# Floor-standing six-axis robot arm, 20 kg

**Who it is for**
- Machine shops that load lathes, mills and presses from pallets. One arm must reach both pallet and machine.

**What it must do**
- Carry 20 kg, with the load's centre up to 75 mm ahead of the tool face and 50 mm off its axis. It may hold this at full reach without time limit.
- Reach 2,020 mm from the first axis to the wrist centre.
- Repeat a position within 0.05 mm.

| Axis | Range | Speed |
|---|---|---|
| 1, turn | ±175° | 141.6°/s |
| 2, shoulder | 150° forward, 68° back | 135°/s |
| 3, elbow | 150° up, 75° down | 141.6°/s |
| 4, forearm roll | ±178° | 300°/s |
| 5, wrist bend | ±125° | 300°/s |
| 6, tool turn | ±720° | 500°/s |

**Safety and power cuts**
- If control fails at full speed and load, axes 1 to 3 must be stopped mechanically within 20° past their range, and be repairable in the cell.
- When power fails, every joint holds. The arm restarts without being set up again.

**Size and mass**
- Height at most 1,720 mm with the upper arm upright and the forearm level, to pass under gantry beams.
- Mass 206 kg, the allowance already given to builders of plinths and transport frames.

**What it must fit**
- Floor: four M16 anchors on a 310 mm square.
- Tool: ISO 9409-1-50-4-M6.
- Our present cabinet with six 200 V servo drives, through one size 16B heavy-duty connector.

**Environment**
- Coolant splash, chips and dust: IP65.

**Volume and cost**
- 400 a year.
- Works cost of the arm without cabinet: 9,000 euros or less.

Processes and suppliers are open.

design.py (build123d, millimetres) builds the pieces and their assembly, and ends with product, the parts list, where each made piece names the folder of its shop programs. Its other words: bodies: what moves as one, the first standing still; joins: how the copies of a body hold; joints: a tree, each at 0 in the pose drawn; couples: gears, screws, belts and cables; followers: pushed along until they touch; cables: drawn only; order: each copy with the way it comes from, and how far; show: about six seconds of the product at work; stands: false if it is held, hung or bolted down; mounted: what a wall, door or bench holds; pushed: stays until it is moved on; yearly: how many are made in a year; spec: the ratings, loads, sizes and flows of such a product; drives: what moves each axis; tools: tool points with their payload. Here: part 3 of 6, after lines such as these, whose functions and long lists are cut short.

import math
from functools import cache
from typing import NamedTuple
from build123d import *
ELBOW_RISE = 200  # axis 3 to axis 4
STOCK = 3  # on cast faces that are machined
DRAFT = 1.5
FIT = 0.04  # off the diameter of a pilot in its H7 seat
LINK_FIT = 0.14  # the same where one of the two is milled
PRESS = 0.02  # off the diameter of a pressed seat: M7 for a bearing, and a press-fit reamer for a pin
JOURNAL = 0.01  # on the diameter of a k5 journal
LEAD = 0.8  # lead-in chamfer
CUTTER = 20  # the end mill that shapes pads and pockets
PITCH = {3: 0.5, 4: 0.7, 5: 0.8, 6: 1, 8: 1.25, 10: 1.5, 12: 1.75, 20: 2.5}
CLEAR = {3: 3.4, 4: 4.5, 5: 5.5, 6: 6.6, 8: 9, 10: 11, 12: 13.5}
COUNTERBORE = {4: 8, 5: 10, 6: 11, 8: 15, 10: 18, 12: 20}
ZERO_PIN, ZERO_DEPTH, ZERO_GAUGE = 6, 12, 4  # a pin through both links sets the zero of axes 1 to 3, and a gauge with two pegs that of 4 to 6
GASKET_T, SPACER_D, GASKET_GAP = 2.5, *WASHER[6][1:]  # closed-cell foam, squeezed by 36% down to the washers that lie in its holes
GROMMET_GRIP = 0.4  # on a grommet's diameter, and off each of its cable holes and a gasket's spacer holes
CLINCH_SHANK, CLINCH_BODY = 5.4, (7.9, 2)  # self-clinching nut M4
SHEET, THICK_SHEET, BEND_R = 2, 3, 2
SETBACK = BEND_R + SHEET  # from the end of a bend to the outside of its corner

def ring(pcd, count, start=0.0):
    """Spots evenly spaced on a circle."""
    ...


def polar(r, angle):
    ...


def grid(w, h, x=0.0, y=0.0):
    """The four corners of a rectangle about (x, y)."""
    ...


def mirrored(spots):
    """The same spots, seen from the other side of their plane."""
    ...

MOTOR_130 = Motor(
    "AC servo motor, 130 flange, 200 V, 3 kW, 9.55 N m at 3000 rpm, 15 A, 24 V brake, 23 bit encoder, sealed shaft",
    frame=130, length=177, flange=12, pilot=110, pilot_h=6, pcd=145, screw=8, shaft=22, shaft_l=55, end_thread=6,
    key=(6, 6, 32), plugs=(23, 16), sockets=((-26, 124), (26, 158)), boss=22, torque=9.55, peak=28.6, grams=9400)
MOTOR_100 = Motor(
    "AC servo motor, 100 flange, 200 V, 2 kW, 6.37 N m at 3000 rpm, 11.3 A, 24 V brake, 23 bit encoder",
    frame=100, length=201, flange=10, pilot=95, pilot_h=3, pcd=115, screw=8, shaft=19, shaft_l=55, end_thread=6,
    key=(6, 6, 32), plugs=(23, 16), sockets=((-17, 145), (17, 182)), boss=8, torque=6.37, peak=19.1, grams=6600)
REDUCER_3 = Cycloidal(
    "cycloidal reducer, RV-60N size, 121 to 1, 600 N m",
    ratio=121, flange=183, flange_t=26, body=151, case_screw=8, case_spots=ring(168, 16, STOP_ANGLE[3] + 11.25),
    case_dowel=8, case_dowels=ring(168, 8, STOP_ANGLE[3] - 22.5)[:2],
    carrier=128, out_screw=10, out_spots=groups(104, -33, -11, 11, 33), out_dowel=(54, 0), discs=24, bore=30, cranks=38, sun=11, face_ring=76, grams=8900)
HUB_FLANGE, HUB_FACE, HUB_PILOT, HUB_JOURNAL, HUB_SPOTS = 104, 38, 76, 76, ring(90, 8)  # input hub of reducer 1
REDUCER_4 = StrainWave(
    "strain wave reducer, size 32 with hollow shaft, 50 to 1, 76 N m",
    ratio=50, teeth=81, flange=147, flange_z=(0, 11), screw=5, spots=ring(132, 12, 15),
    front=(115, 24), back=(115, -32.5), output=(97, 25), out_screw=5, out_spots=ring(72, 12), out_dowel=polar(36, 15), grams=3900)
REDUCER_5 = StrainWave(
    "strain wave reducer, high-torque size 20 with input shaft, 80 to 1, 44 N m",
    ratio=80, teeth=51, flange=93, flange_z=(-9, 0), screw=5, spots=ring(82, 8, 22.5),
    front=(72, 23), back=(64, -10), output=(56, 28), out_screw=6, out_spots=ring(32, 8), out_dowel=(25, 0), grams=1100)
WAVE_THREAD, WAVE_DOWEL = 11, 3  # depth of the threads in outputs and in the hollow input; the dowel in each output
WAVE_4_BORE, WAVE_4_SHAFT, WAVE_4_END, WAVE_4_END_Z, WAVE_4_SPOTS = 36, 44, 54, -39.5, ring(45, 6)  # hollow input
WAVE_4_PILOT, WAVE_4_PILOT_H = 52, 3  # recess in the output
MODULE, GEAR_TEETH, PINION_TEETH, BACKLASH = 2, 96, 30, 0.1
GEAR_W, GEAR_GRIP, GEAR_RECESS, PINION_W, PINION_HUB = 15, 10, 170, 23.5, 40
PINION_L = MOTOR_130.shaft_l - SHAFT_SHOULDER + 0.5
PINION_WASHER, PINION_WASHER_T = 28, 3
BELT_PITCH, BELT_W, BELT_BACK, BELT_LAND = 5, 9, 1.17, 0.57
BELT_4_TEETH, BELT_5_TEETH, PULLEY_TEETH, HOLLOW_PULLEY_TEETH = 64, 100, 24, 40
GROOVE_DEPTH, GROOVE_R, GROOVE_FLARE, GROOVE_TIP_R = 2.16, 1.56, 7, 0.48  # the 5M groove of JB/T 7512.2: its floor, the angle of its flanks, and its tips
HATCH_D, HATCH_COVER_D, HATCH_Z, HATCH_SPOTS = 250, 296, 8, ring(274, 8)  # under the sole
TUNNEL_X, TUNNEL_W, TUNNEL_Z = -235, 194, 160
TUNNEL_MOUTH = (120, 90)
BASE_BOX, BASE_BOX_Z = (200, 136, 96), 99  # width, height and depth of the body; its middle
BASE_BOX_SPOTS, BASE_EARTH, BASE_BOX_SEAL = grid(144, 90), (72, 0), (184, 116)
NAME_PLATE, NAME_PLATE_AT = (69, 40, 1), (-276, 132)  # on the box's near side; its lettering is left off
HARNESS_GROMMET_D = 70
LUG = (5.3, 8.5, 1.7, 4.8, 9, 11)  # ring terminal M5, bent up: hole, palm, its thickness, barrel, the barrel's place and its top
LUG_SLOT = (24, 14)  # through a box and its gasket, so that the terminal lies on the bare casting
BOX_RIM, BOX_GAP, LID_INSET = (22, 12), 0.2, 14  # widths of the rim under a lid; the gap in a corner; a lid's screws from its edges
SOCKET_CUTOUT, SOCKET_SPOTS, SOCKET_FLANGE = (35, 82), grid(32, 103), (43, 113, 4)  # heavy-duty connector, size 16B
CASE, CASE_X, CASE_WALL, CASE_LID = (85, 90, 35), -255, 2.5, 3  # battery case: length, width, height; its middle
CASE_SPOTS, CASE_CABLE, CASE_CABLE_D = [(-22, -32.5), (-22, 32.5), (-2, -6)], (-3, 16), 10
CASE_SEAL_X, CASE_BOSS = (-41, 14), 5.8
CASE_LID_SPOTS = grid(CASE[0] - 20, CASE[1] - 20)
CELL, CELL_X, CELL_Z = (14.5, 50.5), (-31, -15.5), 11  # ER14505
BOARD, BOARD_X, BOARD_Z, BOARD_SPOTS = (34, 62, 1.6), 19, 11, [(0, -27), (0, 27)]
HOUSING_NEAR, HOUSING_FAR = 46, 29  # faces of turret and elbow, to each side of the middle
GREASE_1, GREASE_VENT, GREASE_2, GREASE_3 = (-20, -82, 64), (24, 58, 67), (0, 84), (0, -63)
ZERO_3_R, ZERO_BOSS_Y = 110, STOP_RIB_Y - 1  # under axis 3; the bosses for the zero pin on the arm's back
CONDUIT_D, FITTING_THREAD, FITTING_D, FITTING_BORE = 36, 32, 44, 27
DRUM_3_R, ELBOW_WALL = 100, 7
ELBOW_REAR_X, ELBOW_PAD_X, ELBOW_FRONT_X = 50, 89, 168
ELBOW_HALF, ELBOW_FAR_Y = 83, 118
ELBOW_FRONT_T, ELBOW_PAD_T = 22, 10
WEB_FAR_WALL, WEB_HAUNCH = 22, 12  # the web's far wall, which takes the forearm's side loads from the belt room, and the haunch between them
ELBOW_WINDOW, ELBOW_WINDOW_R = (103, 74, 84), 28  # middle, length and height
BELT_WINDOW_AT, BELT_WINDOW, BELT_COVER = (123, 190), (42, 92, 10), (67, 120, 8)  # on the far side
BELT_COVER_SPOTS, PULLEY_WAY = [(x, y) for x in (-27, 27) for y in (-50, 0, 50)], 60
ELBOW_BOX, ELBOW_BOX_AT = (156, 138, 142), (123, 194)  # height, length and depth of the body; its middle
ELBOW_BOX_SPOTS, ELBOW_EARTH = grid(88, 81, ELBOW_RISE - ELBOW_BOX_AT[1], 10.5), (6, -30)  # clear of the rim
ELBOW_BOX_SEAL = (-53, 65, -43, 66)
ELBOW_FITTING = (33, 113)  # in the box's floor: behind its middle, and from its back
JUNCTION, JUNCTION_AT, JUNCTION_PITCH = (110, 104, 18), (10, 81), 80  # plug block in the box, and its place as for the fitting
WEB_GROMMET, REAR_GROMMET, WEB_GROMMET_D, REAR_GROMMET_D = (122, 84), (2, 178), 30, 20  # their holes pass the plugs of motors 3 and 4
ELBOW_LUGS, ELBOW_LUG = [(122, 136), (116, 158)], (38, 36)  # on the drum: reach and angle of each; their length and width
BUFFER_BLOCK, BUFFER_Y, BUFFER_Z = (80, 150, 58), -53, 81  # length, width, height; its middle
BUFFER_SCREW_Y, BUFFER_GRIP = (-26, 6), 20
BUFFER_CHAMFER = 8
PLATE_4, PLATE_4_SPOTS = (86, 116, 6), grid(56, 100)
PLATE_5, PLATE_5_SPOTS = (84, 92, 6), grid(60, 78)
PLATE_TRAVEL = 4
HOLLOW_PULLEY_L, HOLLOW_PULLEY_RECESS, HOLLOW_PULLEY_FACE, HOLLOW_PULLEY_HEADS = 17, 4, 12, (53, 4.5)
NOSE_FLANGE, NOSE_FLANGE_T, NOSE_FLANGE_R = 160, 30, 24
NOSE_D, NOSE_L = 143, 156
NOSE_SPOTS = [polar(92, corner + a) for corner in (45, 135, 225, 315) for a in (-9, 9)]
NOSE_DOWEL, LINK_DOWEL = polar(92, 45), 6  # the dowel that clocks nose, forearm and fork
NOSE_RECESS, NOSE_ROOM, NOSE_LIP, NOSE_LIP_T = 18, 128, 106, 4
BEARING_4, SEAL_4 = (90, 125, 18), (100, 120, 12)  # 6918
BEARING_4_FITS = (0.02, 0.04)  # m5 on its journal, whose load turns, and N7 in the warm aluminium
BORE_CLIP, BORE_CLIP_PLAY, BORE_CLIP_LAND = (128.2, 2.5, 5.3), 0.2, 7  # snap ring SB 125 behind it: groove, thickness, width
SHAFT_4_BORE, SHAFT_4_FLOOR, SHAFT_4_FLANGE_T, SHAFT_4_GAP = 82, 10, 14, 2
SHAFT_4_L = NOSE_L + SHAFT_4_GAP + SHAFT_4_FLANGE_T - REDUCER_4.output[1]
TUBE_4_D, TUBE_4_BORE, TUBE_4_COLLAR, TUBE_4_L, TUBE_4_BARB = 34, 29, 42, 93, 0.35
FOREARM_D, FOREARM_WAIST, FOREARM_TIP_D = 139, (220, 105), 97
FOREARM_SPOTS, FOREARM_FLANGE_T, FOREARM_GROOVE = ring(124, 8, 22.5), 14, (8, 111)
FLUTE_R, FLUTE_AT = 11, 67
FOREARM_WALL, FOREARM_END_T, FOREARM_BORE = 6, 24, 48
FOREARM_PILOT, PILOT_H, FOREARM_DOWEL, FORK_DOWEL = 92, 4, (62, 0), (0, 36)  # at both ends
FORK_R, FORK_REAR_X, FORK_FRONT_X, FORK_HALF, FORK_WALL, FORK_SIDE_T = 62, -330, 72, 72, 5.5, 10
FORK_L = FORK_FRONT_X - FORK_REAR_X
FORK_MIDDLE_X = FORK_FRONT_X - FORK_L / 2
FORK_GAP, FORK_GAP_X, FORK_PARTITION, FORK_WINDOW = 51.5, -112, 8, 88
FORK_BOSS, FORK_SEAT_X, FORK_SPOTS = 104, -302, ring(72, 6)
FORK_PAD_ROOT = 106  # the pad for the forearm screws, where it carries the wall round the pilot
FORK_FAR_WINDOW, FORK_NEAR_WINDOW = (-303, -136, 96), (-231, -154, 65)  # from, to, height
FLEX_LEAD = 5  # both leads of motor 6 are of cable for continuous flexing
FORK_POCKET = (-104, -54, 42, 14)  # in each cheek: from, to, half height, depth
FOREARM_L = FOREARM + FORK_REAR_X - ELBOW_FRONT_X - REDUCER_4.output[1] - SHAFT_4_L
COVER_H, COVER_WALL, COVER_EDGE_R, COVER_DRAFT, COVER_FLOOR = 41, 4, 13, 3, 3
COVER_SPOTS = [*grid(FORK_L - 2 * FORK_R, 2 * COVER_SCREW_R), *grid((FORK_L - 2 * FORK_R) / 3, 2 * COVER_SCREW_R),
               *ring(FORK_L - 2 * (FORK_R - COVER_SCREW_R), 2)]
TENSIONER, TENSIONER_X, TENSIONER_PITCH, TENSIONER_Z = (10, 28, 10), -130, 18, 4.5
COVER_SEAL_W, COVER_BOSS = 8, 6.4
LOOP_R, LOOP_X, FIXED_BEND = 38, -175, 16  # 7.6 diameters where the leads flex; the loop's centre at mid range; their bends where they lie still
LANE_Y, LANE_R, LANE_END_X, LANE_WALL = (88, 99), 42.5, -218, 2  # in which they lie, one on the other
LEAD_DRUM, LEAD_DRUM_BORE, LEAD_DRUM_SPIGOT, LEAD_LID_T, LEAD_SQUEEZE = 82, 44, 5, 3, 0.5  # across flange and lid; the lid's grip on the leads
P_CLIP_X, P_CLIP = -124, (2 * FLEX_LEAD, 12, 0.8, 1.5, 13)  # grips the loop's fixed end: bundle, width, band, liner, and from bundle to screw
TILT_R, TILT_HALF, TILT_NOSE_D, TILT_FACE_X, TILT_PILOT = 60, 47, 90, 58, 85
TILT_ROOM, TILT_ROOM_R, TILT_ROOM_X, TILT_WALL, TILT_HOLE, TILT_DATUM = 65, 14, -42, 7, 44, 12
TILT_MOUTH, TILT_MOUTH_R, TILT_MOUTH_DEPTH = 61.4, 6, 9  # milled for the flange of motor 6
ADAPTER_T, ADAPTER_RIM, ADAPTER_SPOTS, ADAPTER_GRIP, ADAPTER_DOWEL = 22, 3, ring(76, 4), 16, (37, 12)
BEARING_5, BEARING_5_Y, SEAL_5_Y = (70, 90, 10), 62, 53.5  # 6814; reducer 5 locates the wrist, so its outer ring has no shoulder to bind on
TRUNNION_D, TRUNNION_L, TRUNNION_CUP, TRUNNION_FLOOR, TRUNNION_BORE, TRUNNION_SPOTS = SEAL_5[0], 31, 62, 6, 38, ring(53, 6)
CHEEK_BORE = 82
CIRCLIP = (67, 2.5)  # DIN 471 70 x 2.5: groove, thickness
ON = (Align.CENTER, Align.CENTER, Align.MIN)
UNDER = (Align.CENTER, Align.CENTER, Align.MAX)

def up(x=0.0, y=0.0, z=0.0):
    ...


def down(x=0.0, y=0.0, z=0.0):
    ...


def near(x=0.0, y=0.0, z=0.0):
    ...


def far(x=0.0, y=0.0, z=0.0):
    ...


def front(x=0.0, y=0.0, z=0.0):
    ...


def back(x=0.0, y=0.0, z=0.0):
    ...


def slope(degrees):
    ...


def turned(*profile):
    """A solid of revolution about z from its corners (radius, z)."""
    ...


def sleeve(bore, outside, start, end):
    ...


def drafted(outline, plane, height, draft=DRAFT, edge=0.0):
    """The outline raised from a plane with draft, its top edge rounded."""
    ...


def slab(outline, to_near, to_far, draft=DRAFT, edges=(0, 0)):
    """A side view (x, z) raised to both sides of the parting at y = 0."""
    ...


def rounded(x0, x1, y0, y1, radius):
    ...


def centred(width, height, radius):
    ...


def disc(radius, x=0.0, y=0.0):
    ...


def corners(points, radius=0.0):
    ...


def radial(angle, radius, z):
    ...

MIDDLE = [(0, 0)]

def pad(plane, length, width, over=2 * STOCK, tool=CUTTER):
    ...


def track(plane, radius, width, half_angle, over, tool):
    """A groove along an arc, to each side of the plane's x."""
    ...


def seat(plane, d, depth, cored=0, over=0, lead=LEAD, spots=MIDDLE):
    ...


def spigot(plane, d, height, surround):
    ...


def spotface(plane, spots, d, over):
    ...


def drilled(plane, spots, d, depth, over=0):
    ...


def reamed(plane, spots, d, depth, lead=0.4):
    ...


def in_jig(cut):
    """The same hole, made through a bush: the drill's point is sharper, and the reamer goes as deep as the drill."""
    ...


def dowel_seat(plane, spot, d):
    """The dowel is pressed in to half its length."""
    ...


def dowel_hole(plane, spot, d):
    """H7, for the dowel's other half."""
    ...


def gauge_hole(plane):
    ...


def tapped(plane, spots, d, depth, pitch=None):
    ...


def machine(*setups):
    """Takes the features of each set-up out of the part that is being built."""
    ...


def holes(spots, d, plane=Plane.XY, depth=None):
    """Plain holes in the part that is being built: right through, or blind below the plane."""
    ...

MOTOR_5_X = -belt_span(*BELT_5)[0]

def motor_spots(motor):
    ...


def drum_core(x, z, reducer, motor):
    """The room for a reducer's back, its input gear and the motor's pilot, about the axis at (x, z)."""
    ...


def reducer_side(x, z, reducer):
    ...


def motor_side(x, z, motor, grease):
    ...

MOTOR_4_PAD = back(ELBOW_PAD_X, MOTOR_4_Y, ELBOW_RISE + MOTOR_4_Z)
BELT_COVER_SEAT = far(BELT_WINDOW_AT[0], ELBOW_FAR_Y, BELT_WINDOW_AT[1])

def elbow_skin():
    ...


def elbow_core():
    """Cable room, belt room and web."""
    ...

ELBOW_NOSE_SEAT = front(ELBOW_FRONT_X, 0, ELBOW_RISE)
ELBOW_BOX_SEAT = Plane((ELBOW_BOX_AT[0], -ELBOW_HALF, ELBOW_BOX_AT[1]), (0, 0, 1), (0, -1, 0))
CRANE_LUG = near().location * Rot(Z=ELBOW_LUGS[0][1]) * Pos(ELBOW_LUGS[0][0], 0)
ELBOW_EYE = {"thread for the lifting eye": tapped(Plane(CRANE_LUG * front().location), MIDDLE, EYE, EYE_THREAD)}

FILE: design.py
ELBOW_NEAR = {
    **reducer_side(0, 0, REDUCER_3),
    "face for the cable box": pad(near((ELBOW_REAR_X + ELBOW_FRONT_X) / 2, -ELBOW_HALF, ELBOW_RISE), ELBOW_FRONT_X - ELBOW_REAR_X + CUTTER,
                                  2 * ELBOW_HALF + CUTTER, STOCK + 1),
    "box screws": tapped(ELBOW_BOX_SEAT, ELBOW_BOX_SPOTS, 5, 14),
    "earth screw": tapped(ELBOW_BOX_SEAT, [ELBOW_EARTH], 5, 14),
    "zero hole": reamed(near(0, 0.5 - HOUSING_NEAR, -ZERO_3_R), MIDDLE, ZERO_PIN, 2 * ZERO_DEPTH),
    "seat of the lifting eye": pad(Plane(CRANE_LUG * Pos(CUTTER / 2, 0, -ELBOW_LUG[1] / 2 - 1)), CUTTER, ELBOW_LUG[0] + CUTTER, ELBOW_LUG[1] + 2),
}
ELBOW_FAR = {
    **motor_side(0, 0, MOTOR_100, GREASE_3),
    "grommet": seat(far(WEB_GROMMET[0], HOUSING_FAR, WEB_GROMMET[1]), WEB_GROMMET_D, WEB_FAR_WALL + 1),
    "face for the belt cover": pad(far(BELT_WINDOW_AT[0] + 5, ELBOW_FAR_Y, ELBOW_RISE), 110, 2 * ELBOW_HALF + CUTTER, STOCK + 1),
    "cover screws": tapped(BELT_COVER_SEAT, BELT_COVER_SPOTS, 4, 9),
    "way for the zero pin": drilled(far(0, 6, -ZERO_3_R), MIDDLE, ZERO_PIN + 1, HOUSING_NEAR + 6 - 2 * ZERO_DEPTH),
}
ELBOW_BEFORE = {
    "front": pad(front(ELBOW_FRONT_X, 15, 165), 230, 260),
    "seat of reducer 4": seat(ELBOW_NOSE_SEAT, REDUCER_4.back[0], ELBOW_FRONT_T + 4, REDUCER_4.back[0] - 2 * STOCK),
    "reducer screws": tapped(ELBOW_NOSE_SEAT, REDUCER_4.spots, 5, 12),
    "nose screws": tapped(ELBOW_NOSE_SEAT, NOSE_SPOTS, 6, 14),
    "nose dowel": dowel_seat(ELBOW_NOSE_SEAT, NOSE_DOWEL, LINK_DOWEL),
    "screws of the buffer block": tapped(front(ELBOW_FRONT_X, 0, BUFFER_Z), [(y, 0) for y in BUFFER_SCREW_Y], 8, 17),
}
ELBOW_BEHIND = {
    "pad of motor 4": pad(back(ELBOW_PAD_X, HOUSING_FAR + 51, ELBOW_RISE), 100, 2 * ELBOW_HALF + CUTTER),
    "plate screws": tapped(MOTOR_4_PAD, PLATE_4_SPOTS, 5, 16),
    "grommet": drilled(back(ELBOW_REAR_X, *REAR_GROMMET), MIDDLE, REAR_GROMMET_D, ELBOW_WALL + 1),
}


def make_elbow_housing():
    with BuildPart() as elbow:
        add(elbow_skin())
        add(elbow_core(), mode=Mode.SUBTRACT)
        add(drum_core(0, 0, REDUCER_3, MOTOR_100), mode=Mode.SUBTRACT)
        machine(ELBOW_NEAR, ELBOW_FAR, ELBOW_BEFORE, ELBOW_BEHIND, ELBOW_EYE)
    return elbow.part


BUFFER_SPOTS = [(y - BUFFER_Y, 0) for y in BUFFER_SCREW_Y]
BUFFER_ABOVE = {"lightening pocket": pad(up(BUFFER_BLOCK[0] / 2, -28, 14 - BUFFER_BLOCK[2] / 2), BUFFER_BLOCK[0] - 16, 76, BUFFER_BLOCK[2] - 13)}
BUFFER_BEFORE = {
    "counterbores": spotface(front(BUFFER_GRIP), BUFFER_SPOTS, COUNTERBORE[8], BUFFER_BLOCK[0] - BUFFER_GRIP),
    "screw holes": drilled(front(BUFFER_GRIP), BUFFER_SPOTS, CLEAR[8], BUFFER_GRIP + 0.5),
}


def make_buffer_block():
    """Lands on a pad of the lower arm if the forearm folds down so hard that its buffer is crushed by 10 mm."""
    with BuildPart() as block:
        Box(*BUFFER_BLOCK, align=(Align.MIN, Align.CENTER, Align.CENTER))
        chamfer(block.edges().filter_by(Axis.Y).group_by(Axis.X)[-1].sort_by(Axis.Z)[0], BUFFER_CHAMFER)
        machine(BUFFER_ABOVE, BUFFER_BEFORE)
    return block.part


def motor_plate_outline(size, spots):
    with BuildSketch() as outline:
        RectangleRounded(size[0], size[1], 6)
        with Locations(*spots):
            SlotOverall(CLEAR[5] + PLATE_TRAVEL, CLEAR[5], mode=Mode.SUBTRACT)
    return outline.sketch


def motor_plate_cuts(size, motor):
    return {"pilot of the motor": seat(up(z=size[2]), motor.pilot, size[2] + 0.5, lead=0.5),
            "motor screws": tapped(up(z=size[2]), motor_spots(motor), motor.screw, size[2] + 2 * PITCH[motor.screw])}


def make_motor_plate(size, spots, motor):
    """Carries a motor on its top, and slides along x to tension the belt."""
    with BuildPart() as plate:
        extrude(motor_plate_outline(size, spots), size[2])
        machine(motor_plate_cuts(size, motor))
    return plate.part


# ================================================================ sheet metal boxes
def lid_spots(box):
    return grid(box[0] - 2 * LID_INSET, box[1] - 2 * LID_INSET)


def folded(*corner_points):
    """The section of a strip that is bent at each corner of its middle line."""
    with BuildSketch() as section:
        with BuildLine():
            FilletPolyline(*corner_points, radius=BEND_R + SHEET / 2)
        trace(line_width=SHEET)
    return section.sketch


def channel(plane, section, half, root):
    """A strip with two walls, which are wider than the bends at their root."""
    with BuildPart() as strip:
        extrude(plane * section, half, both=True)
        split(bisect_by=up(z=SETBACK))
        extrude(plane * section, root - SETBACK, both=True)
    return strip.part


def box_body(box):
    """Back and four walls; the corners are welded shut and dressed flush, and their beads are left out"""
    (x, y), top = [(size - SHEET) / 2 for size in box[:2]], box[2] - SHEET
    with BuildPart() as body:
        add(channel(Plane.XZ, folded((-x, top), (-x, SHEET / 2), (x, SHEET / 2), (x, top)), box[1] / 2 - SHEET - BOX_GAP, box[1] / 2))
        add(channel(Plane.YZ, folded((-y, top), (-y, SHEET / 2), (y, SHEET / 2), (y, top)), box[0] / 2, box[0] / 2))
    return body.part


def box_opening(box):
    return centred(box[0] - 2 * BOX_RIM[0], box[1] - 2 * BOX_RIM[1], 3)


def rim_outline(box):
    with BuildSketch() as outline:
        RectangleRounded(box[0], box[1], 0.5)
        add(box_opening(box), mode=Mode.SUBTRACT)
        with Locations(*lid_spots(box)):
            Circle(CLINCH_SHANK / 2, mode=Mode.SUBTRACT)
    return outline.sketch


def make_box_rim(box):
    """Welded onto the four walls, it gives the lid's gasket one unbroken face."""
    with BuildPart() as rim:
        extrude(rim_outline(box), SHEET, dir=(0, 0, 1))
    return rim.part


def lid_outline(box):
    with BuildSketch() as outline:
        RectangleRounded(box[0], box[1], 3)
        with Locations(*lid_spots(box)):
            Circle(CLEAR[4] / 2, mode=Mode.SUBTRACT)
    return outline.sketch


def gasket_outline(outside, inside, spots, hole=SPACER_D - GROMMET_GRIP, slot=None):
    """With a hole at each screw, which holds its spacer captive."""
    with BuildSketch() as outline:
        add(outside)
        add([inside, slot] if slot else inside, mode=Mode.SUBTRACT)
        with Locations(*spots):
            Circle(hole / 2, mode=Mode.SUBTRACT)
    return outline.sketch


def lid_gasket(box):
    """Self-adhesive, and stuck to the lid; it lies on the rim all round."""
    return gasket_outline(centred(box[0] - 0.5, box[1] - 0.5, 3), box_opening(box), lid_spots(box))


def lug_slot(spot, angle):
    """Round an earth screw and the terminal under it, whose barrel stands at that angle."""
    with BuildSketch() as slot:
        with Locations(Pos(*spot) * Rot(Z=angle) * Pos(LUG[4] / 3, 0)):
            SlotOverall(*LUG_SLOT)
    return slot.sketch


def make_gasket(outline):
    """As cut, before it is squeezed."""
    with BuildPart() as gasket:
        extrude(outline, GASKET_T, dir=(0, 0, 1))
    return gasket.part


ELBOW_BOX_WINDOW = rounded(*[ELBOW_RISE - ELBOW_BOX_AT[1] + s * ELBOW_WINDOW[2] / 2 for s in (-1, 1)],
                           *[ELBOW_BOX_AT[0] - ELBOW_WINDOW[0] + s * ELBOW_WINDOW[1] / 2 for s in (-1, 1)], ELBOW_WINDOW_R)
CASE_SEAT = Plane((0, -BASE_BOX[1] / 2, TUNNEL_X - GASKET_GAP - CASE_X), (0, 0, -1), (0, -1, 0))
FITTING_SEAT = Plane((-ELBOW_BOX[0] / 2, *ELBOW_FITTING), (0, 1, 0), (-1, 0, 0))
JUNCTION_SEAT = Plane((ELBOW_BOX[0] / 2, *JUNCTION_AT), (0, 1, 0), (1, 0, 0))
JUNCTION_SPOTS, JUNCTION_FACE = ring(JUNCTION_PITCH, 2), ELBOW_BOX[0] / 2 - SHEET - JUNCTION[2]
BASE_LUG_SLOT, ELBOW_LUG_SLOT = lug_slot(BASE_EARTH, 90), lug_slot(ELBOW_EARTH, 180)
HATCH_GASKET = gasket_outline(disc(HATCH_COVER_D / 2 - 0.5), disc(HATCH_D / 2 + 1), HATCH_SPOTS)
TUNNEL_GASKET = gasket_outline(centred(*BASE_BOX_SEAL, 6), centred(*TUNNEL_MOUTH, 14), BASE_BOX_SPOTS, slot=BASE_LUG_SLOT)
ELBOW_GASKET = gasket_outline(rounded(*ELBOW_BOX_SEAL, 6), ELBOW_BOX_WINDOW, ELBOW_BOX_SPOTS, slot=ELBOW_LUG_SLOT)
CASE_GASKET = gasket_outline(rounded(*CASE_SEAL_X, 0.5 - CASE[1] / 2, CASE[1] / 2 - 0.5, 5), disc(CASE_CABLE_D / 2 + 1, *CASE_CABLE), CASE_SPOTS)
BATTERY_GASKET = gasket_outline(centred(CASE[0] - 0.5, CASE[1] - 0.5, 6), centred(CASE[0] - 9, CASE[1] - 32, 4), CASE_LID_SPOTS, CASE_BOSS)


def make_connector_box():
    with BuildPart() as box:
        add(box_body(BASE_BOX))
        holes(MIDDLE, HARNESS_GROMMET_D, up(z=SHEET), SHEET)
        holes(BASE_BOX_SPOTS, CLEAR[5], up(z=SHEET), SHEET)
        extrude(BASE_LUG_SLOT, SHEET, mode=Mode.SUBTRACT)
        holes(CASE_SPOTS, CLINCH_SHANK, CASE_SEAT, SHEET)
        holes([CASE_CABLE], CASE_CABLE_D, CASE_SEAT, SHEET)
    return box.part


def connector_lid_outline():
    """With the panel cut-out of a size 16B bulkhead housing."""
    with BuildSketch() as outline:
        add(lid_outline(BASE_BOX))
        RectangleRounded(*SOCKET_CUTOUT, 2, mode=Mode.SUBTRACT)
        with Locations(*SOCKET_SPOTS):
            Circle(CLINCH_SHANK / 2, mode=Mode.SUBTRACT)
    return outline.sketch


def make_connector_lid():
    with BuildPart() as lid:
        extrude(connector_lid_outline(), THICK_SHEET, dir=(0, 0, 1))
    return lid.part


def name_plate_outline():
    return centred(*NAME_PLATE[:2], 2)


def make_name_plate():
    with BuildPart() as plate:
        extrude(name_plate_outline(), NAME_PLATE[2], dir=(0, 0, 1))
    return plate.part


def make_elbow_box():
    with BuildPart() as box:
        add(box_body(ELBOW_BOX))
        extrude(ELBOW_BOX_WINDOW, SHEET, mode=Mode.SUBTRACT)
        extrude(ELBOW_LUG_SLOT, SHEET, mode=Mode.SUBTRACT)
        holes(ELBOW_BOX_SPOTS, CLEAR[5], up(z=SHEET), SHEET)
        holes(MIDDLE, FITTING_THREAD + 0.5, FITTING_SEAT, SHEET)
        holes(JUNCTION_SPOTS, CLEAR[4], JUNCTION_SEAT, SHEET)
    return box.part


def make_elbow_lid():
    with BuildPart() as lid:
        extrude(lid_outline(ELBOW_BOX), THICK_SHEET, dir=(0, 0, 1))
    return lid.part


def battery_case_cores():
    """Hollow the tall bosses from below."""
    with BuildPart() as pins:
        with Locations(*CASE_LID_SPOTS):
            Cone(1.6, 1.3, CASE[2] - 13, align=ON)
    return pins.part


def battery_case_skin():
    length, width, height = CASE
    with BuildPart() as skin:
        add(drafted(centred(length, width, 6), down(z=height), height, 1))
        add(battery_case_cores(), mode=Mode.SUBTRACT)
    return skin.part


def cell_rib(y, z, height, plane):
    return drafted(rounded(CELL_X[0] - CELL[0] / 2 + 2, CELL_X[1] + CELL[0] / 2 - 2, y - 1, y + 1, 0.7), plane(z=z), height, 0.6)

def make_battery_case():
    length, width, height = CASE
    board_spots = [(BOARD_X + x, y) for x, y in BOARD_SPOTS]
    with BuildPart() as case:
        add(battery_case_skin())
        add(drafted(rounded(CASE_WALL - length / 2, length / 2 - CASE_WALL, CASE_WALL - width / 2, width / 2 - CASE_WALL, 4), down(z=height),
                    height - CASE_WALL, 1), mode=Mode.SUBTRACT)
        for spots, top in ((CASE_LID_SPOTS, height + GASKET_GAP), (board_spots, BOARD_Z)):  # screw bosses, on which lid and board seat
            with Locations(*[(x, y, 1) for x, y in spots]):
                Cone(CASE_BOSS / 2 + (top - 1) * slope(0.6), CASE_BOSS / 2, top - 1, align=ON)
            with Locations(*[(x, y, top) for x, y in spots]):
                Cone(1.05, 1.15, min(top - 2, 11), align=UNDER, mode=Mode.SUBTRACT)
        add(battery_case_cores(), mode=Mode.SUBTRACT)
        for y in (-CELL[1] / 2 - 1.3, -CELL[1] / 4, CELL[1] / 4, CELL[1] / 2 + 1.3):  # cradle for the cells
            add(cell_rib(y, 1, CELL_Z - 3, up))
        with Locations(*[near(x, 0, CELL_Z) for x in CELL_X]):
            Cylinder(CELL[0] / 2, CELL[1], mode=Mode.SUBTRACT)
        holes(CASE_SPOTS, CLEAR[4])
        holes([CASE_CABLE], CASE_CABLE_D + 2)
    return case.part


def battery_lid_skin():
    return drafted(rounded(-CASE[0] / 2, CASE[0] / 2, -CASE[1] / 2, CASE[1] / 2, 6), up(), CASE_LID, 2, 1)


def make_battery_lid():
    with BuildPart() as lid:
        add(battery_lid_skin())
        for y in (-CELL[1] / 4, CELL[1] / 4):  # ribs that hold the cells down
            add(cell_rib(y, 0, CASE[2] + GASKET_GAP - CELL_Z - CELL[0] / 2 - 0.1, down))
        holes(CASE_LID_SPOTS, CLEAR[3])
    return lid.part


def make_backup_board():
    """Joins the two cells through diodes to the six encoders."""
    with BuildPart() as board:
        Box(*BOARD, align=ON)
        holes(BOARD_SPOTS, 3.2)
    return board.part


# ================================================================ gears, belts and pulleys
def gear_outline(teeth):
    """Involute teeth of 20 degrees, one of them on +x; they run as hobbed and hardened, with their flanks not ground"""
    pitch_r = MODULE * teeth / 2
    base_r, tip_r, root_r = pitch_r * math.cos(math.radians(20)), pitch_r + MODULE, pitch_r - 1.25 * MODULE

    def half_angle(r):
        pressure = math.acos(min(base_r / r, 1))
        return math.degrees((math.pi * MODULE / 2 - BACKLASH) / (2 * pitch_r) + slope(20) - math.radians(20) - math.tan(pressure) + pressure)

    edges = []
    for k in range(teeth):
        flanks = [[polar(r, 360 * k / teeth + side * half_angle(r)) for r in (root_r, pitch_r, tip_r)] for side in (-1, 1)]
        edges += [Edge.make_three_point_arc(*flanks[0]), Edge.make_line(flanks[0][2], flanks[1][2]), Edge.make_three_point_arc(*flanks[1][::-1]),
                  Edge.make_line(flanks[1][0], polar(root_r, 360 * (k + 1) / teeth - half_angle(root_r)))]
    return Face(Wire(edges))


def keyway_top(motor):
    """From the axis to the floor of the hub's keyway, to DIN 6885."""
    return motor.shaft / 2 + {6: 2.8, 5: 2.3, 4: 1.8}[motor.key[0]]


def keyed_bore(motor, start, end):
    with BuildPart() as bore:
        with BuildSketch(up(z=start)):
            Circle(motor.shaft / 2)
            Rectangle(keyway_top(motor), motor.key[0], align=(Align.MIN, Align.CENTER))
        extrude(amount=end - start)
    return bore.part


GEAR_CUTS = {"screw holes": drilled(up(z=GEAR_GRIP), HUB_SPOTS, CLEAR[5], GEAR_GRIP + 0.5)}
GEAR_INSIDE = [(HUB_PILOT / 2 + LEAD, 0), (HUB_PILOT / 2, LEAD), (HUB_PILOT / 2, GEAR_GRIP), (GEAR_RECESS / 2 - 5, GEAR_GRIP), (GEAR_RECESS / 2, GEAR_W)]


def make_centre_gear():
    with BuildPart() as gear:
        extrude(gear_outline(GEAR_TEETH), GEAR_W, dir=(0, 0, 1))
        add(turned((0, 0), *GEAR_INSIDE, (0, GEAR_W)), mode=Mode.SUBTRACT)
        machine(GEAR_CUTS)
    return gear.part


def make_pinion():
    """Its hub, at z = 0, stands on the shoulder of the motor's shaft."""
    with BuildPart() as pinion:
        add(turned((MOTOR_130.shaft / 2 + 0.5, 0), (PINION_HUB / 2 - 1, 0), (PINION_HUB / 2, 1), (PINION_HUB / 2, PINION_L), (0, PINION_L),
                   (0, 0.5), (MOTOR_130.shaft / 2, 0.5)))
        extrude(up(z=PINION_L - PINION_W) * gear_outline(PINION_TEETH), PINION_W, dir=(0, 0, 1))
        add(keyed_bore(MOTOR_130, 0, PINION_L), mode=Mode.SUBTRACT)
    return pinion.part


def make_pinion_washer():
    with BuildPart() as washer:
        Cylinder(PINION_WASHER / 2, PINION_WASHER_T, align=ON)
        holes(MIDDLE, CLEAR[6])
    return washer.part


def pulley_radius(teeth):
    return teeth * BELT_PITCH / (2 * math.pi) - BELT_LAND


def groove_side(teeth, cutter_r=0.0):
    """One side of the groove on +x, or the path of a cutter along it: the floor's centre and end, the flank's end, and the tip's centre and end."""
    r = pulley_radius(teeth)
    floor, along, across = Vector(r - GROOVE_DEPTH + GROOVE_R, 0), Vector(polar(1, GROOVE_FLARE)), Vector(polar(1, GROOVE_FLARE + 90))
    foot = floor + across * (GROOVE_R + GROOVE_TIP_R)
    tip = foot + along * (math.sqrt((r - GROOVE_TIP_R) ** 2 - foot.dot(across) ** 2) - foot.dot(along))
    return floor, floor + across * (GROOVE_R - cutter_r), tip - across * (GROOVE_TIP_R + cutter_r), tip, tip.normalized() * (r + cutter_r)


def pulley_grooves(teeth, start, end):
    floor, foot, flank, _, land = groove_side(teeth)
    with BuildSketch() as groove:
        with BuildLine():
            RadiusArc(floor - (GROOVE_R, 0), foot, GROOVE_R)
            Line(foot, flank)
            RadiusArc(flank, land, -GROOVE_TIP_R)
            Polyline(land, land + (1, 0), (land.X + 1, 0))
            mirror(about=Plane.XZ)
        make_face()
    with BuildPart() as grooves:
        with BuildSketch(up(z=start)):
            with PolarLocations(0, teeth):
                add(groove.sketch)
        extrude(amount=end - start, dir=(0, 0, 1))
    return grooves.part


HOLLOW_PULLEY_OUTSIDE = [(pulley_radius(HOLLOW_PULLEY_TEETH), 0), (pulley_radius(HOLLOW_PULLEY_TEETH), HOLLOW_PULLEY_L + HOLLOW_PULLEY_RECESS)]
HOLLOW_PULLEY_REAR = [(HOLLOW_PULLEY_HEADS[0] / 2, 0), (HOLLOW_PULLEY_HEADS[0] / 2, HOLLOW_PULLEY_HEADS[1]), (WAVE_4_BORE / 2, HOLLOW_PULLEY_HEADS[1])]
HOLLOW_PULLEY_INSIDE = [(WAVE_4_BORE / 2, HOLLOW_PULLEY_L), (WAVE_4_END / 2, HOLLOW_PULLEY_L),
                        (WAVE_4_END / 2, HOLLOW_PULLEY_L + HOLLOW_PULLEY_RECESS - 0.5), (WAVE_4_END / 2 + 0.5, HOLLOW_PULLEY_L + HOLLOW_PULLEY_RECESS)]
HOLLOW_PULLEY_CUTS = {"screw holes": drilled(down(z=HOLLOW_PULLEY_HEADS[1]), WAVE_4_SPOTS, CLEAR[4], HOLLOW_PULLEY_L - HOLLOW_PULLEY_HEADS[1] + 0.5)}


def make_hollow_pulley():
    """HTD 5M grooves; it sits on the hollow input of reducer 4, with its screws sunk so that the belt passes behind it."""
    with BuildPart() as pulley:
        add(turned(*HOLLOW_PULLEY_OUTSIDE, *HOLLOW_PULLEY_INSIDE[::-1], *HOLLOW_PULLEY_REAR[::-1]))
        add(pulley_grooves(HOLLOW_PULLEY_TEETH, 0, HOLLOW_PULLEY_FACE), mode=Mode.SUBTRACT)
        machine(HOLLOW_PULLEY_CUTS)
    return pulley.part


# ================================================================ axis 4 and forearm
NOSE_SEAL_Z = NOSE_L - NOSE_LIP_T - SEAL_4[2]
NOSE_BEARING_Z = NOSE_SEAL_Z - BEARING_4[2]
NOSE_CLIP_Z = NOSE_BEARING_Z - BORE_CLIP_PLAY - BORE_CLIP[1]
NOSE_GROOVE, NOSE_SEAT_R = (NOSE_CLIP_Z, NOSE_CLIP_Z + BORE_CLIP[1] + 0.15), (BEARING_4[1] - BEARING_4_FITS[1]) / 2
NOSE_INSIDE = [(REDUCER_4.flange / 2 + LEAD, 0), (REDUCER_4.flange / 2, LEAD), (REDUCER_4.flange / 2, NOSE_RECESS), (NOSE_ROOM / 2, NOSE_RECESS),
               (NOSE_ROOM / 2, NOSE_CLIP_Z - BORE_CLIP_LAND - 3), (NOSE_SEAT_R, NOSE_CLIP_Z - BORE_CLIP_LAND), (NOSE_SEAT_R, NOSE_SEAL_Z),
               (SEAL_4[1] / 2 + 0.4, NOSE_SEAL_Z), (SEAL_4[1] / 2, NOSE_SEAL_Z + 1),
               (SEAL_4[1] / 2, NOSE_L - NOSE_LIP_T), (NOSE_LIP / 2, NOSE_L - NOSE_LIP_T), (NOSE_LIP / 2, NOSE_L)]
NOSE_GRIP = NOSE_FLANGE_T - 2
NOSE_CUTS = {"screw holes": drilled(up(z=NOSE_FLANGE_T), NOSE_SPOTS, CLEAR[6], NOSE_FLANGE_T + 0.5),
             "screw seats": spotface(up(z=NOSE_GRIP), NOSE_SPOTS, COUNTERBORE[6], 3)}
NOSE_JIG = {"dowel hole": in_jig(dowel_hole(down(), *mirrored([NOSE_DOWEL]), LINK_DOWEL)),
            "zero hole": gauge_hole(radial(90, NOSE_D / 2 - (NOSE_L - 10 - NOSE_FLANGE_T) * slope(1.1), NOSE_L - 10))}


@cache
def nose_skin():
    half = NOSE_FLANGE / 2
    with BuildPart() as skin:
        add(drafted(rounded(-half, half, -half, half, NOSE_FLANGE_R), up(z=-STOCK), NOSE_FLANGE_T + STOCK, 1.1, 2))
        add(drafted(disc(NOSE_D / 2), up(z=NOSE_FLANGE_T), NOSE_L - NOSE_FLANGE_T, 1.1, 1.5))
        fillet(skin.edges().filter_by(GeomType.CIRCLE).filter_by(lambda e: abs(e.radius - NOSE_D / 2) < 0.01), 3)
    return skin.part


def make_elbow_nose():
    with BuildPart() as nose:
        add(nose_skin())
        split(bisect_by=Plane.XY)
        add(turned((0, 0), *NOSE_INSIDE, (0, NOSE_L)), mode=Mode.SUBTRACT)
        add(sleeve(BEARING_4[0], BORE_CLIP[0], *NOSE_GROOVE), mode=Mode.SUBTRACT)
        machine(NOSE_CUTS, NOSE_JIG)
    return nose.part


SHAFT_4_SHOULDER = NOSE_SEAL_Z - REDUCER_4.output[1]
SHAFT_4_FLANGE_Z = SHAFT_4_L - SHAFT_4_FLANGE_T
SHAFT_4_REAR = [((WAVE_4_PILOT - FIT) / 2 - 0.5, 0.5 - WAVE_4_PILOT_H), ((WAVE_4_PILOT - FIT) / 2, 1 - WAVE_4_PILOT_H), ((WAVE_4_PILOT - FIT) / 2, 0),
                (BEARING_4[0] / 2 - 1.2, 0), (BEARING_4[0] / 2 - 0.2, 1),
                (BEARING_4[0] / 2 - 0.2, SHAFT_4_SHOULDER - BEARING_4[2] - 3), ((BEARING_4[0] + BEARING_4_FITS[0]) / 2, SHAFT_4_SHOULDER - BEARING_4[2] - 1),
                ((BEARING_4[0] + BEARING_4_FITS[0]) / 2, SHAFT_4_SHOULDER),
                (SEAL_4[0] / 2 - 1, SHAFT_4_SHOULDER), (SEAL_4[0] / 2, SHAFT_4_SHOULDER + 3), (SEAL_4[0] / 2, SHAFT_4_FLANGE_Z),
                (FOREARM_D / 2 - 0.5, SHAFT_4_FLANGE_Z), (FOREARM_D / 2, SHAFT_4_FLANGE_Z + 0.5)]
SHAFT_4_FRONT = [(FOREARM_D / 2, SHAFT_4_L - 0.5), (FOREARM_D / 2 - 0.5, SHAFT_4_L), ((FOREARM_PILOT - LINK_FIT) / 2, SHAFT_4_L),
                 ((FOREARM_PILOT - LINK_FIT) / 2, SHAFT_4_L + PILOT_H - 1), ((FOREARM_PILOT - LINK_FIT) / 2 - 0.5, SHAFT_4_L + PILOT_H - 0.5)]
SHAFT_4_INSIDE = [(TUBE_4_D / 2, 0.5 - WAVE_4_PILOT_H), (TUBE_4_D / 2, SHAFT_4_FLOOR - 0.5), (TUBE_4_D / 2 + 0.5, SHAFT_4_FLOOR),
                  (SHAFT_4_BORE / 2, SHAFT_4_FLOOR), (SHAFT_4_BORE / 2, SHAFT_4_L + PILOT_H - 0.5)]
SHAFT_4_BEHIND = {"screw holes": drilled(down(), REDUCER_4.out_spots, CLEAR[5], SHAFT_4_FLOOR + 0.5),
                  "reducer dowel": in_jig(dowel_seat(down(), *mirrored([REDUCER_4.out_dowel]), WAVE_DOWEL))}
SHAFT_4_BEFORE = {"forearm screws": tapped(up(z=SHAFT_4_L), FOREARM_SPOTS, 6, SHAFT_4_FLANGE_T + 2),
                  "forearm dowel": in_jig(dowel_seat(up(z=SHAFT_4_L), FOREARM_DOWEL, LINK_DOWEL)),
                  "zero hole": gauge_hole(radial(90, FOREARM_D / 2, SHAFT_4_L - SHAFT_4_FLANGE_T / 2))}


def make_axis_4_shaft():
    with BuildPart() as shaft:
        add(turned(*SHAFT_4_REAR, *SHAFT_4_FRONT, *SHAFT_4_INSIDE[::-1]))
        machine(SHAFT_4_BEHIND, SHAFT_4_BEFORE)
    return shaft.part


TUBE_4_SEAT, TUBE_4_CATCH = TUBE_4_D + 4 * PRESS, 0.3 - SHAFT_4_FLOOR - WAVE_4_PILOT_H
TUBE_4_OUTSIDE = [(TUBE_4_D / 2 - 1.2, -TUBE_4_L), (TUBE_4_D / 2 - 0.2, 1 - TUBE_4_L), (TUBE_4_D / 2 - 0.2, TUBE_4_CATCH - 4),
                  (TUBE_4_D / 2 + TUBE_4_BARB, TUBE_4_CATCH - 1), (TUBE_4_D / 2 + TUBE_4_BARB, 0), (TUBE_4_COLLAR / 2, 0), (TUBE_4_COLLAR / 2, 3)]
TUBE_4_INSIDE = [(TUBE_4_BORE / 2, -TUBE_4_L), (TUBE_4_BORE / 2, 3)]


def make_cable_tube_4():
    """Keeps the wrist's cables off the fast input of reducer 4; its barb snaps behind the shaft's floor."""
    with BuildPart() as tube:
        add(turned(*TUBE_4_OUTSIDE, *TUBE_4_INSIDE[::-1]))
        add(sleeve(TUBE_4_SEAT, TUBE_4_COLLAR, TUBE_4_CATCH, 0), mode=Mode.SUBTRACT)
    return tube.part


@cache
def forearm_skin():
    waist_z, waist_d = FOREARM_WAIST
    tip = FOREARM_L + PILOT_H + STOCK
    with BuildPart() as skin:
        with BuildSketch(Plane.XZ) as profile:
            Polygon((0, -STOCK), (FOREARM_D / 2, -STOCK), (FOREARM_D / 2 - 2, 40), (waist_d / 2, waist_z), (FOREARM_TIP_D / 2 - 0.3, tip), (0, tip), align=None)
            fillet(profile.vertices().filter_by(lambda v: 0 < v.Y < FOREARM_L), 900)
        revolve(axis=Axis.Z)
        with Locations((0, 0, FOREARM_FLANGE_T + 2)):  # flutes for the flange screws and their driver
            with PolarLocations(FLUTE_AT, len(FOREARM_SPOTS), 22.5):
                Cone(FLUTE_R, FLUTE_R + 260 * slope(1.02), 260, align=ON, mode=Mode.SUBTRACT)
    return skin.part


@cache
def forearm_core():
    root, end_z = FLUTE_AT - FLUTE_R - FOREARM_WALL - 0.5, FOREARM_L + PILOT_H - FOREARM_END_T
    mouth, tip = FOREARM_PILOT / 2 - STOCK, FOREARM_TIP_D / 2 - FOREARM_WALL
    return turned((0, -STOCK), (mouth, -STOCK), (mouth, 10), (root, 30), (tip, end_z - 10), (tip - 8, end_z), (FOREARM_BORE / 2, end_z),
                  (FOREARM_BORE / 2, FOREARM_L + PILOT_H + STOCK), (0, FOREARM_L + PILOT_H + STOCK))


FOREARM_ROOT = {
    "flange": seat(down(), FOREARM_D + 4, 0, FOREARM_PILOT - 2 * STOCK, STOCK + 1, 0),
    "pilot": seat(down(), FOREARM_PILOT, PILOT_H, FOREARM_PILOT - 2 * STOCK),
    "screw holes": drilled(down(), FOREARM_SPOTS, CLEAR[6], FOREARM_FLANGE_T + 3),
    "dowel hole": dowel_hole(down(), FOREARM_DOWEL, LINK_DOWEL),
}
FOREARM_TIP = {
    "end": seat(up(z=FOREARM_L + PILOT_H), FOREARM_TIP_D + 4, 0, FOREARM_BORE, STOCK + 1, 0),
    "pilot": spigot(up(z=FOREARM_L + PILOT_H), FOREARM_PILOT - LINK_FIT, PILOT_H + 0.5, FOREARM_TIP_D + 8),
    "fork screws": tapped(up(z=FOREARM_L + PILOT_H), FORK_SPOTS, 8, 18),
    "fork dowel": dowel_seat(up(z=FOREARM_L + PILOT_H), FORK_DOWEL, LINK_DOWEL),
}


def make_forearm():
    with BuildPart() as forearm:
        add(forearm_skin())
        add(forearm_core(), mode=Mode.SUBTRACT)
        add(sleeve(FOREARM_GROOVE[1], FOREARM_D + 2, FOREARM_FLANGE_T, FOREARM_FLANGE_T + FOREARM_GROOVE[0]), mode=Mode.SUBTRACT)  # seats of the screw heads
        machine(FOREARM_ROOT, FOREARM_TIP)
    return forearm.part


# ================================================================ wrist
def oval(grow=0.0, x=FORK_MIDDLE_X):
    with BuildSketch() as outline:
        with Locations((x, 0)):
            SlotOverall(FORK_L + 2 * grow, 2 * (FORK_R + grow))
    return outline.sketch


def draft_on_end(x, way, half):
    """A wedge that leaves draft on the stock of an end face which crosses the parting."""
    with BuildPart() as wedge:
        extrude(corners([(x + way * (STOCK - 1.2), -half), (x + way * (STOCK - 1.2 + half * slope(1.2)), 0), (x + way * (STOCK - 1.2), half),
                         (x + way * 30, half), (x + way * 30, -half)]), 2 * half, both=True)
    return wedge.part


@cache
def fork_skin():
    with BuildPart() as skin:
        add(slab(oval(FORK_HALF * slope(1.2)), FORK_HALF + STOCK, FORK_HALF + STOCK, 1.2))
        with Locations(front(FORK_REAR_X - 6)):  # boss for the forearm
            Cone(FORK_BOSS / 2 - 0.5, FORK_BOSS / 2 + 4, 50, align=ON)
        add(draft_on_end(FORK_REAR_X, -1, FORK_HALF + 5), mode=Mode.SUBTRACT)
        x0, x1, half, depth = FORK_POCKET
        for side in (near, far):
            add(drafted(rounded(x0, x1, -half, half, 12), side().offset(-FORK_HALF - STOCK), depth + STOCK, 5, 4), mode=Mode.SUBTRACT)
    return skin.part


@cache
def fork_core():
    """Motor room with its windows, the gap between the cheeks, and the cheeks' bores."""
    outer, partition = FORK_HALF + STOCK, FORK_GAP_X - FORK_PARTITION
    with BuildPart() as core:
        with BuildSketch(near()) as room:
            add(oval(1 - FORK_WALL))
            split(bisect_by=front(partition), keep=Keep.BOTTOM)
        extrude(amount=FORK_HALF - FORK_SIDE_T, both=True)
        fillet(core.edges(), 8)
        with Locations(back(FORK_SEAT_X + 2)):  # pad for the forearm screws
            Cone(FORK_WINDOW / 2, FORK_PAD_ROOT / 2, 30, align=ON, mode=Mode.SUBTRACT)
        with Locations(back(FORK_SEAT_X + 10)):
            Cylinder(FOREARM_BORE / 2 - STOCK, FORK_SEAT_X + 14 - FORK_REAR_X, align=ON)
        for side, (x0, x1, height) in ((far, FORK_FAR_WINDOW), (near, FORK_NEAR_WINDOW)):
            extrude(side().offset(FORK_GAP) * rounded(x0, x1, -height / 2, height / 2, 10 if side is far else 6), outer - FORK_GAP)
        with Locations(front(partition - 5)):
            Cylinder(FORK_WINDOW / 2, FORK_PARTITION + 10, align=ON)
        extrude(rounded(FORK_GAP_X, FORK_FRONT_X + 20, -FORK_GAP, FORK_GAP, 4), FORK_R + 10, both=True)
        with Locations(near()):
            Cylinder(REDUCER_5.front[0] / 2 - STOCK, outer, align=ON)
        with Locations(far()):
            Cylinder(CHEEK_BORE / 2, outer, align=ON)
    return core.part


def fork_side(side):
    face = side(FORK_MIDDLE_X).offset(FORK_HALF)
    return {"face": pad(face, FORK_L + CUTTER, 2 * FORK_R + CUTTER, STOCK + 1), "cover screws": tapped(face, COVER_SPOTS, 4, 14)}


TENSIONER_SPOTS = ring(TENSIONER_PITCH, 2, 90)
LANE_SPOTS = [(P_CLIP_X, side * (LOOP_R - P_CLIP[4])) for side in (1, -1)]
FORK_NEAR = {
    **fork_side(near),
    "seat of reducer 5": seat(near(y=-FORK_HALF), REDUCER_5.front[0], FORK_HALF - FORK_GAP + 1, REDUCER_5.front[0] - 2 * STOCK),
    "reducer screws": tapped(near(y=-FORK_HALF), REDUCER_5.spots, 5, 13),
    "plate screws": tapped(near(MOTOR_5_X, -FORK_HALF), PLATE_5_SPOTS, 5, 12),
    "tensioner screws": tapped(near(TENSIONER_X, -FORK_HALF), TENSIONER_SPOTS, 4, 12),
}
FORK_FAR = {
    **fork_side(far),
    "seat of bearing and seal": seat(far(y=FORK_HALF), BEARING_5[1] - PRESS, FORK_HALF - SEAL_5_Y, CHEEK_BORE),
    "screws of the cable guide": tapped(far(y=FORK_HALF), LANE_SPOTS, 5, FORK_SIDE_T + 4),
    "seats of the forearm screws": pad(far(FORK_SEAT_X + CUTTER / 2, -FORK_WINDOW / 2 - 1), CUTTER, FORK_FAR_WINDOW[2] - 1, FORK_WINDOW + 3),
}
FORK_BEHIND = {
    "end": seat(back(FORK_REAR_X), FORK_BOSS + 44, 0, FOREARM_BORE - 2 * STOCK, STOCK + 1, 0),
    "pilot": seat(back(FORK_REAR_X), FOREARM_PILOT, PILOT_H, FOREARM_BORE - 2 * STOCK),
    "seat of the grommet": seat(back(FORK_REAR_X + PILOT_H), FOREARM_BORE, FORK_SEAT_X - FORK_REAR_X, FOREARM_BORE - 2 * STOCK, lead=0),
    "screw holes": drilled(back(FORK_REAR_X + PILOT_H), FORK_SPOTS, CLEAR[8], FORK_SEAT_X - FORK_REAR_X),
    "dowel hole": dowel_hole(back(FORK_REAR_X + PILOT_H), *mirrored([FORK_DOWEL]), LINK_DOWEL),
}
FORK_JIG = {"zero hole": gauge_hole(up(0, BEARING_5_Y, FORK_R + (FORK_HALF - BEARING_5_Y) * slope(1.2)))}


def make_wrist_fork():
    with BuildPart() as fork:
        add(fork_skin())
        add(fork_core(), mode=Mode.SUBTRACT)
        machine(FORK_NEAR, FORK_FAR, FORK_BEHIND, FORK_JIG)
    return fork.part


@cache
def cover_skin():
    return drafted(oval(2 * slope(COVER_DRAFT), 0), up(z=-2), COVER_H + 2, COVER_DRAFT, COVER_EDGE_R)


@cache
def cover_core():
    with BuildPart() as core:
        add(drafted(oval(-COVER_WALL, 0), up(z=-2), COVER_H + 2 - COVER_WALL, COVER_DRAFT, COVER_EDGE_R - COVER_WALL))
        with Locations(*[(x, y, -2) for x, y in COVER_SPOTS]):  # screw bosses
            Cone(COVER_BOSS, COVER_BOSS + 0.8, COVER_H + 2, align=ON, mode=Mode.SUBTRACT)
    return core.part


COVER_UNDER = {"rim": pad(down(), FORK_L + CUTTER, 2 * FORK_R + CUTTER, 3)}
COVER_ABOVE = {
    "counterbores": spotface(up(z=COVER_FLOOR), COVER_SPOTS, 7.5, COVER_H - COVER_FLOOR),
    "screw holes": drilled(up(z=COVER_FLOOR), COVER_SPOTS, CLEAR[4], COVER_FLOOR + 0.1),
}


@cache
def make_wrist_cover():
    with BuildPart() as cover:
        add(cover_skin())
        add(cover_core(), mode=Mode.SUBTRACT)
        machine(COVER_UNDER, COVER_ABOVE)
    return cover.part


def cover_gasket_outline():
    with BuildSketch() as outline:
        add(oval(0, 0))
        add(oval(-COVER_SEAL_W, 0), mode=Mode.SUBTRACT)
        with Locations(*COVER_SPOTS):
            Circle(COVER_BOSS)
            Circle(CLEAR[4] / 2, mode=Mode.SUBTRACT)
    return outline.sketch


TENSIONER_ABOVE = {"screw holes": drilled(up(z=TENSIONER[2]), TENSIONER_SPOTS, CLEAR[4], TENSIONER[2] + 0.5)}
TENSIONER_BEFORE = {"tension screw": tapped(front(TENSIONER[0] / 2, 0, TENSIONER_Z), MIDDLE, 4, TENSIONER[0] + 2)}


def make_tensioner():
    """Its screw pushes the plate of motor 5 away from the wrist centre."""
    with BuildPart() as block:
        Box(*TENSIONER, align=ON)
        machine(TENSIONER_ABOVE, TENSIONER_BEFORE)
    return block.part


@cache
def tilt_skin():
    with BuildPart() as skin:
        add(slab(disc(TILT_R), TILT_HALF + 2, TILT_HALF + 2, DRAFT, (4, 4)))
        with Locations(front()):
            Cylinder(TILT_NOSE_D / 2, TILT_FACE_X + 6, align=ON)
        add(draft_on_end(TILT_FACE_X, 1, TILT_HALF + 5), mode=Mode.SUBTRACT)
    return skin.part


@cache
def tilt_core():
    """The room for motor 6."""
    with BuildPart() as core:
        extrude(front(TILT_ROOM_X) * centred(TILT_ROOM, TILT_ROOM, TILT_ROOM_R), TILT_FACE_X + 4 - TILT_ROOM_X)
        fillet(core.faces().sort_by(Axis.X)[0].edges(), 3)
    return core.part


TILT_SEAT_Y = REDUCER_5.output[1] - FORK_HALF
TILT_NEAR = {
    "side": pad(near(y=-TILT_HALF), 2 * TILT_R + CUTTER, 2 * TILT_R + CUTTER, STOCK),
    "seat of the output": seat(near(y=-TILT_HALF), REDUCER_5.output[0], TILT_HALF + TILT_SEAT_Y, lead=0.5),
    "datum hole": reamed(near(y=TILT_SEAT_Y), MIDDLE, TILT_DATUM, TILT_WALL + 6),
    "screw holes": drilled(near(y=TILT_SEAT_Y), REDUCER_5.out_spots, CLEAR[6], TILT_WALL + 6),
    "reducer dowel": dowel_seat(near(y=TILT_SEAT_Y), REDUCER_5.out_dowel, WAVE_DOWEL),
}
TILT_FAR = {
    "side": pad(far(y=TILT_HALF), 2 * TILT_R + CUTTER, 2 * TILT_R + CUTTER, STOCK),
    "bore for trunnion and screw heads": seat(far(y=TILT_HALF), TILT_HOLE, TILT_HALF - TILT_SEAT_Y - TILT_WALL, lead=0.5),
    "trunnion screws": tapped(far(y=TILT_HALF), TRUNNION_SPOTS, 4, 9),
}
TILT_BEFORE = {
    "front": pad(front(TILT_FACE_X), 2 * TILT_HALF + CUTTER, 2 * TILT_HALF + CUTTER),
    "pilot": spigot(front(TILT_FACE_X), TILT_PILOT - LINK_FIT, ADAPTER_RIM + 0.3, 2 * TILT_R),
    "adapter screws": tapped(front(TILT_FACE_X), ADAPTER_SPOTS, 5, 12),
    "adapter dowel": dowel_seat(front(TILT_FACE_X), ADAPTER_DOWEL, WAVE_DOWEL),
    "room for the motor's flange": pad(front(TILT_FACE_X - TILT_MOUTH_DEPTH), TILT_MOUTH, TILT_MOUTH, TILT_MOUTH_DEPTH + 0.5, 2 * TILT_MOUTH_R),
}
TILT_JIG = {"zero hole": gauge_hole(up(0, TILT_HALF - 10, TILT_R - (TILT_HALF - 10) * slope(DRAFT)))}


def make_tilting_body():
    with BuildPart() as body:
        add(tilt_skin())
        add(tilt_core(), mode=Mode.SUBTRACT)
        machine(TILT_NEAR, TILT_FAR, TILT_BEFORE, TILT_JIG)
    return body.part


TRUNNION_SHOULDER = BEARING_5_Y - TILT_HALF
TRUNNION_GROOVE = TRUNNION_SHOULDER + BEARING_5[2]
TRUNNION_REAR = [((TILT_HOLE - FIT) / 2 - 0.5, -3), ((TILT_HOLE - FIT) / 2, -2.5), ((TILT_HOLE - FIT) / 2, 0), (TRUNNION_D / 2 - 1, 0), (TRUNNION_D / 2, 3)]
TRUNNION_FRONT = [(TRUNNION_D / 2, TRUNNION_SHOULDER), ((BEARING_5[0] + JOURNAL) / 2, TRUNNION_SHOULDER),
                  ((BEARING_5[0] + JOURNAL) / 2, TRUNNION_L - LEAD), (BEARING_5[0] / 2 - LEAD, TRUNNION_L)]
TRUNNION_INSIDE = [(TRUNNION_BORE / 2, -3), (TRUNNION_BORE / 2, TRUNNION_FLOOR - 1), (TRUNNION_BORE / 2 + 1, TRUNNION_FLOOR),
                   (TRUNNION_CUP / 2, TRUNNION_FLOOR),
                   (TRUNNION_CUP / 2, TRUNNION_L - LEAD), (TRUNNION_CUP / 2 + LEAD, TRUNNION_L)]
LEAD_DRUM_SPOTS = ring(math.dist(*TRUNNION_SPOTS[::3]), 2, 90)
TRUNNION_CUTS = {"screw holes": drilled(down(), TRUNNION_SPOTS, CLEAR[4], TRUNNION_FLOOR + 0.5),
                 "drum screws": tapped(down(), LEAD_DRUM_SPOTS, 4, TRUNNION_FLOOR + 2 * PITCH[4])}


def make_trunnion():
    """Carries the far side of the tilting body, is the track of its seal, and lets the wires of motor 6 through."""
    with BuildPart() as trunnion:
        add(turned(*TRUNNION_REAR, *TRUNNION_FRONT, *TRUNNION_INSIDE[::-1]))
        add(sleeve(CIRCLIP[0], TRUNNION_D, TRUNNION_GROOVE, TRUNNION_GROOVE + CIRCLIP[1] + 0.15), mode=Mode.SUBTRACT)
        machine(TRUNNION_CUTS)
    return trunnion.part


LEAD_DRUM_FLANGE, LEAD_DRUM_H = [y - TILT_HALF - TRUNNION_L for y in LANE_Y]
LEAD_DRUM_REAR = [(TRUNNION_CUP / 2 - 0.1 - LEAD, -LEAD_DRUM_SPIGOT), (TRUNNION_CUP / 2 - 0.1, LEAD - LEAD_DRUM_SPIGOT), (TRUNNION_CUP / 2 - 0.1, 0), (LEAD_DRUM / 2, 0)]
LEAD_DRUM_FRONT = [(LEAD_DRUM / 2, LEAD_DRUM_FLANGE), (LOOP_R - FLEX_LEAD / 2, LEAD_DRUM_FLANGE), (LOOP_R - FLEX_LEAD / 2, LEAD_DRUM_H)]
LEAD_ENTRY = up(0, LOOP_R - FIXED_BEND + 0.2, LEAD_DRUM_H + LEAD_SQUEEZE - 2 * FLEX_LEAD)
LEAD_DRUM_CUTS = {
    "channel from bore to rim": track(Plane(LEAD_ENTRY.location * Rot(Z=152)), FIXED_BEND, FLEX_LEAD, 72, 2 * FLEX_LEAD, FLEX_LEAD - 1),
    "screw holes": drilled(up(z=LEAD_DRUM_H), LEAD_DRUM_SPOTS, CLEAR[4], LEAD_DRUM_H + LEAD_DRUM_SPIGOT + 0.5),
}
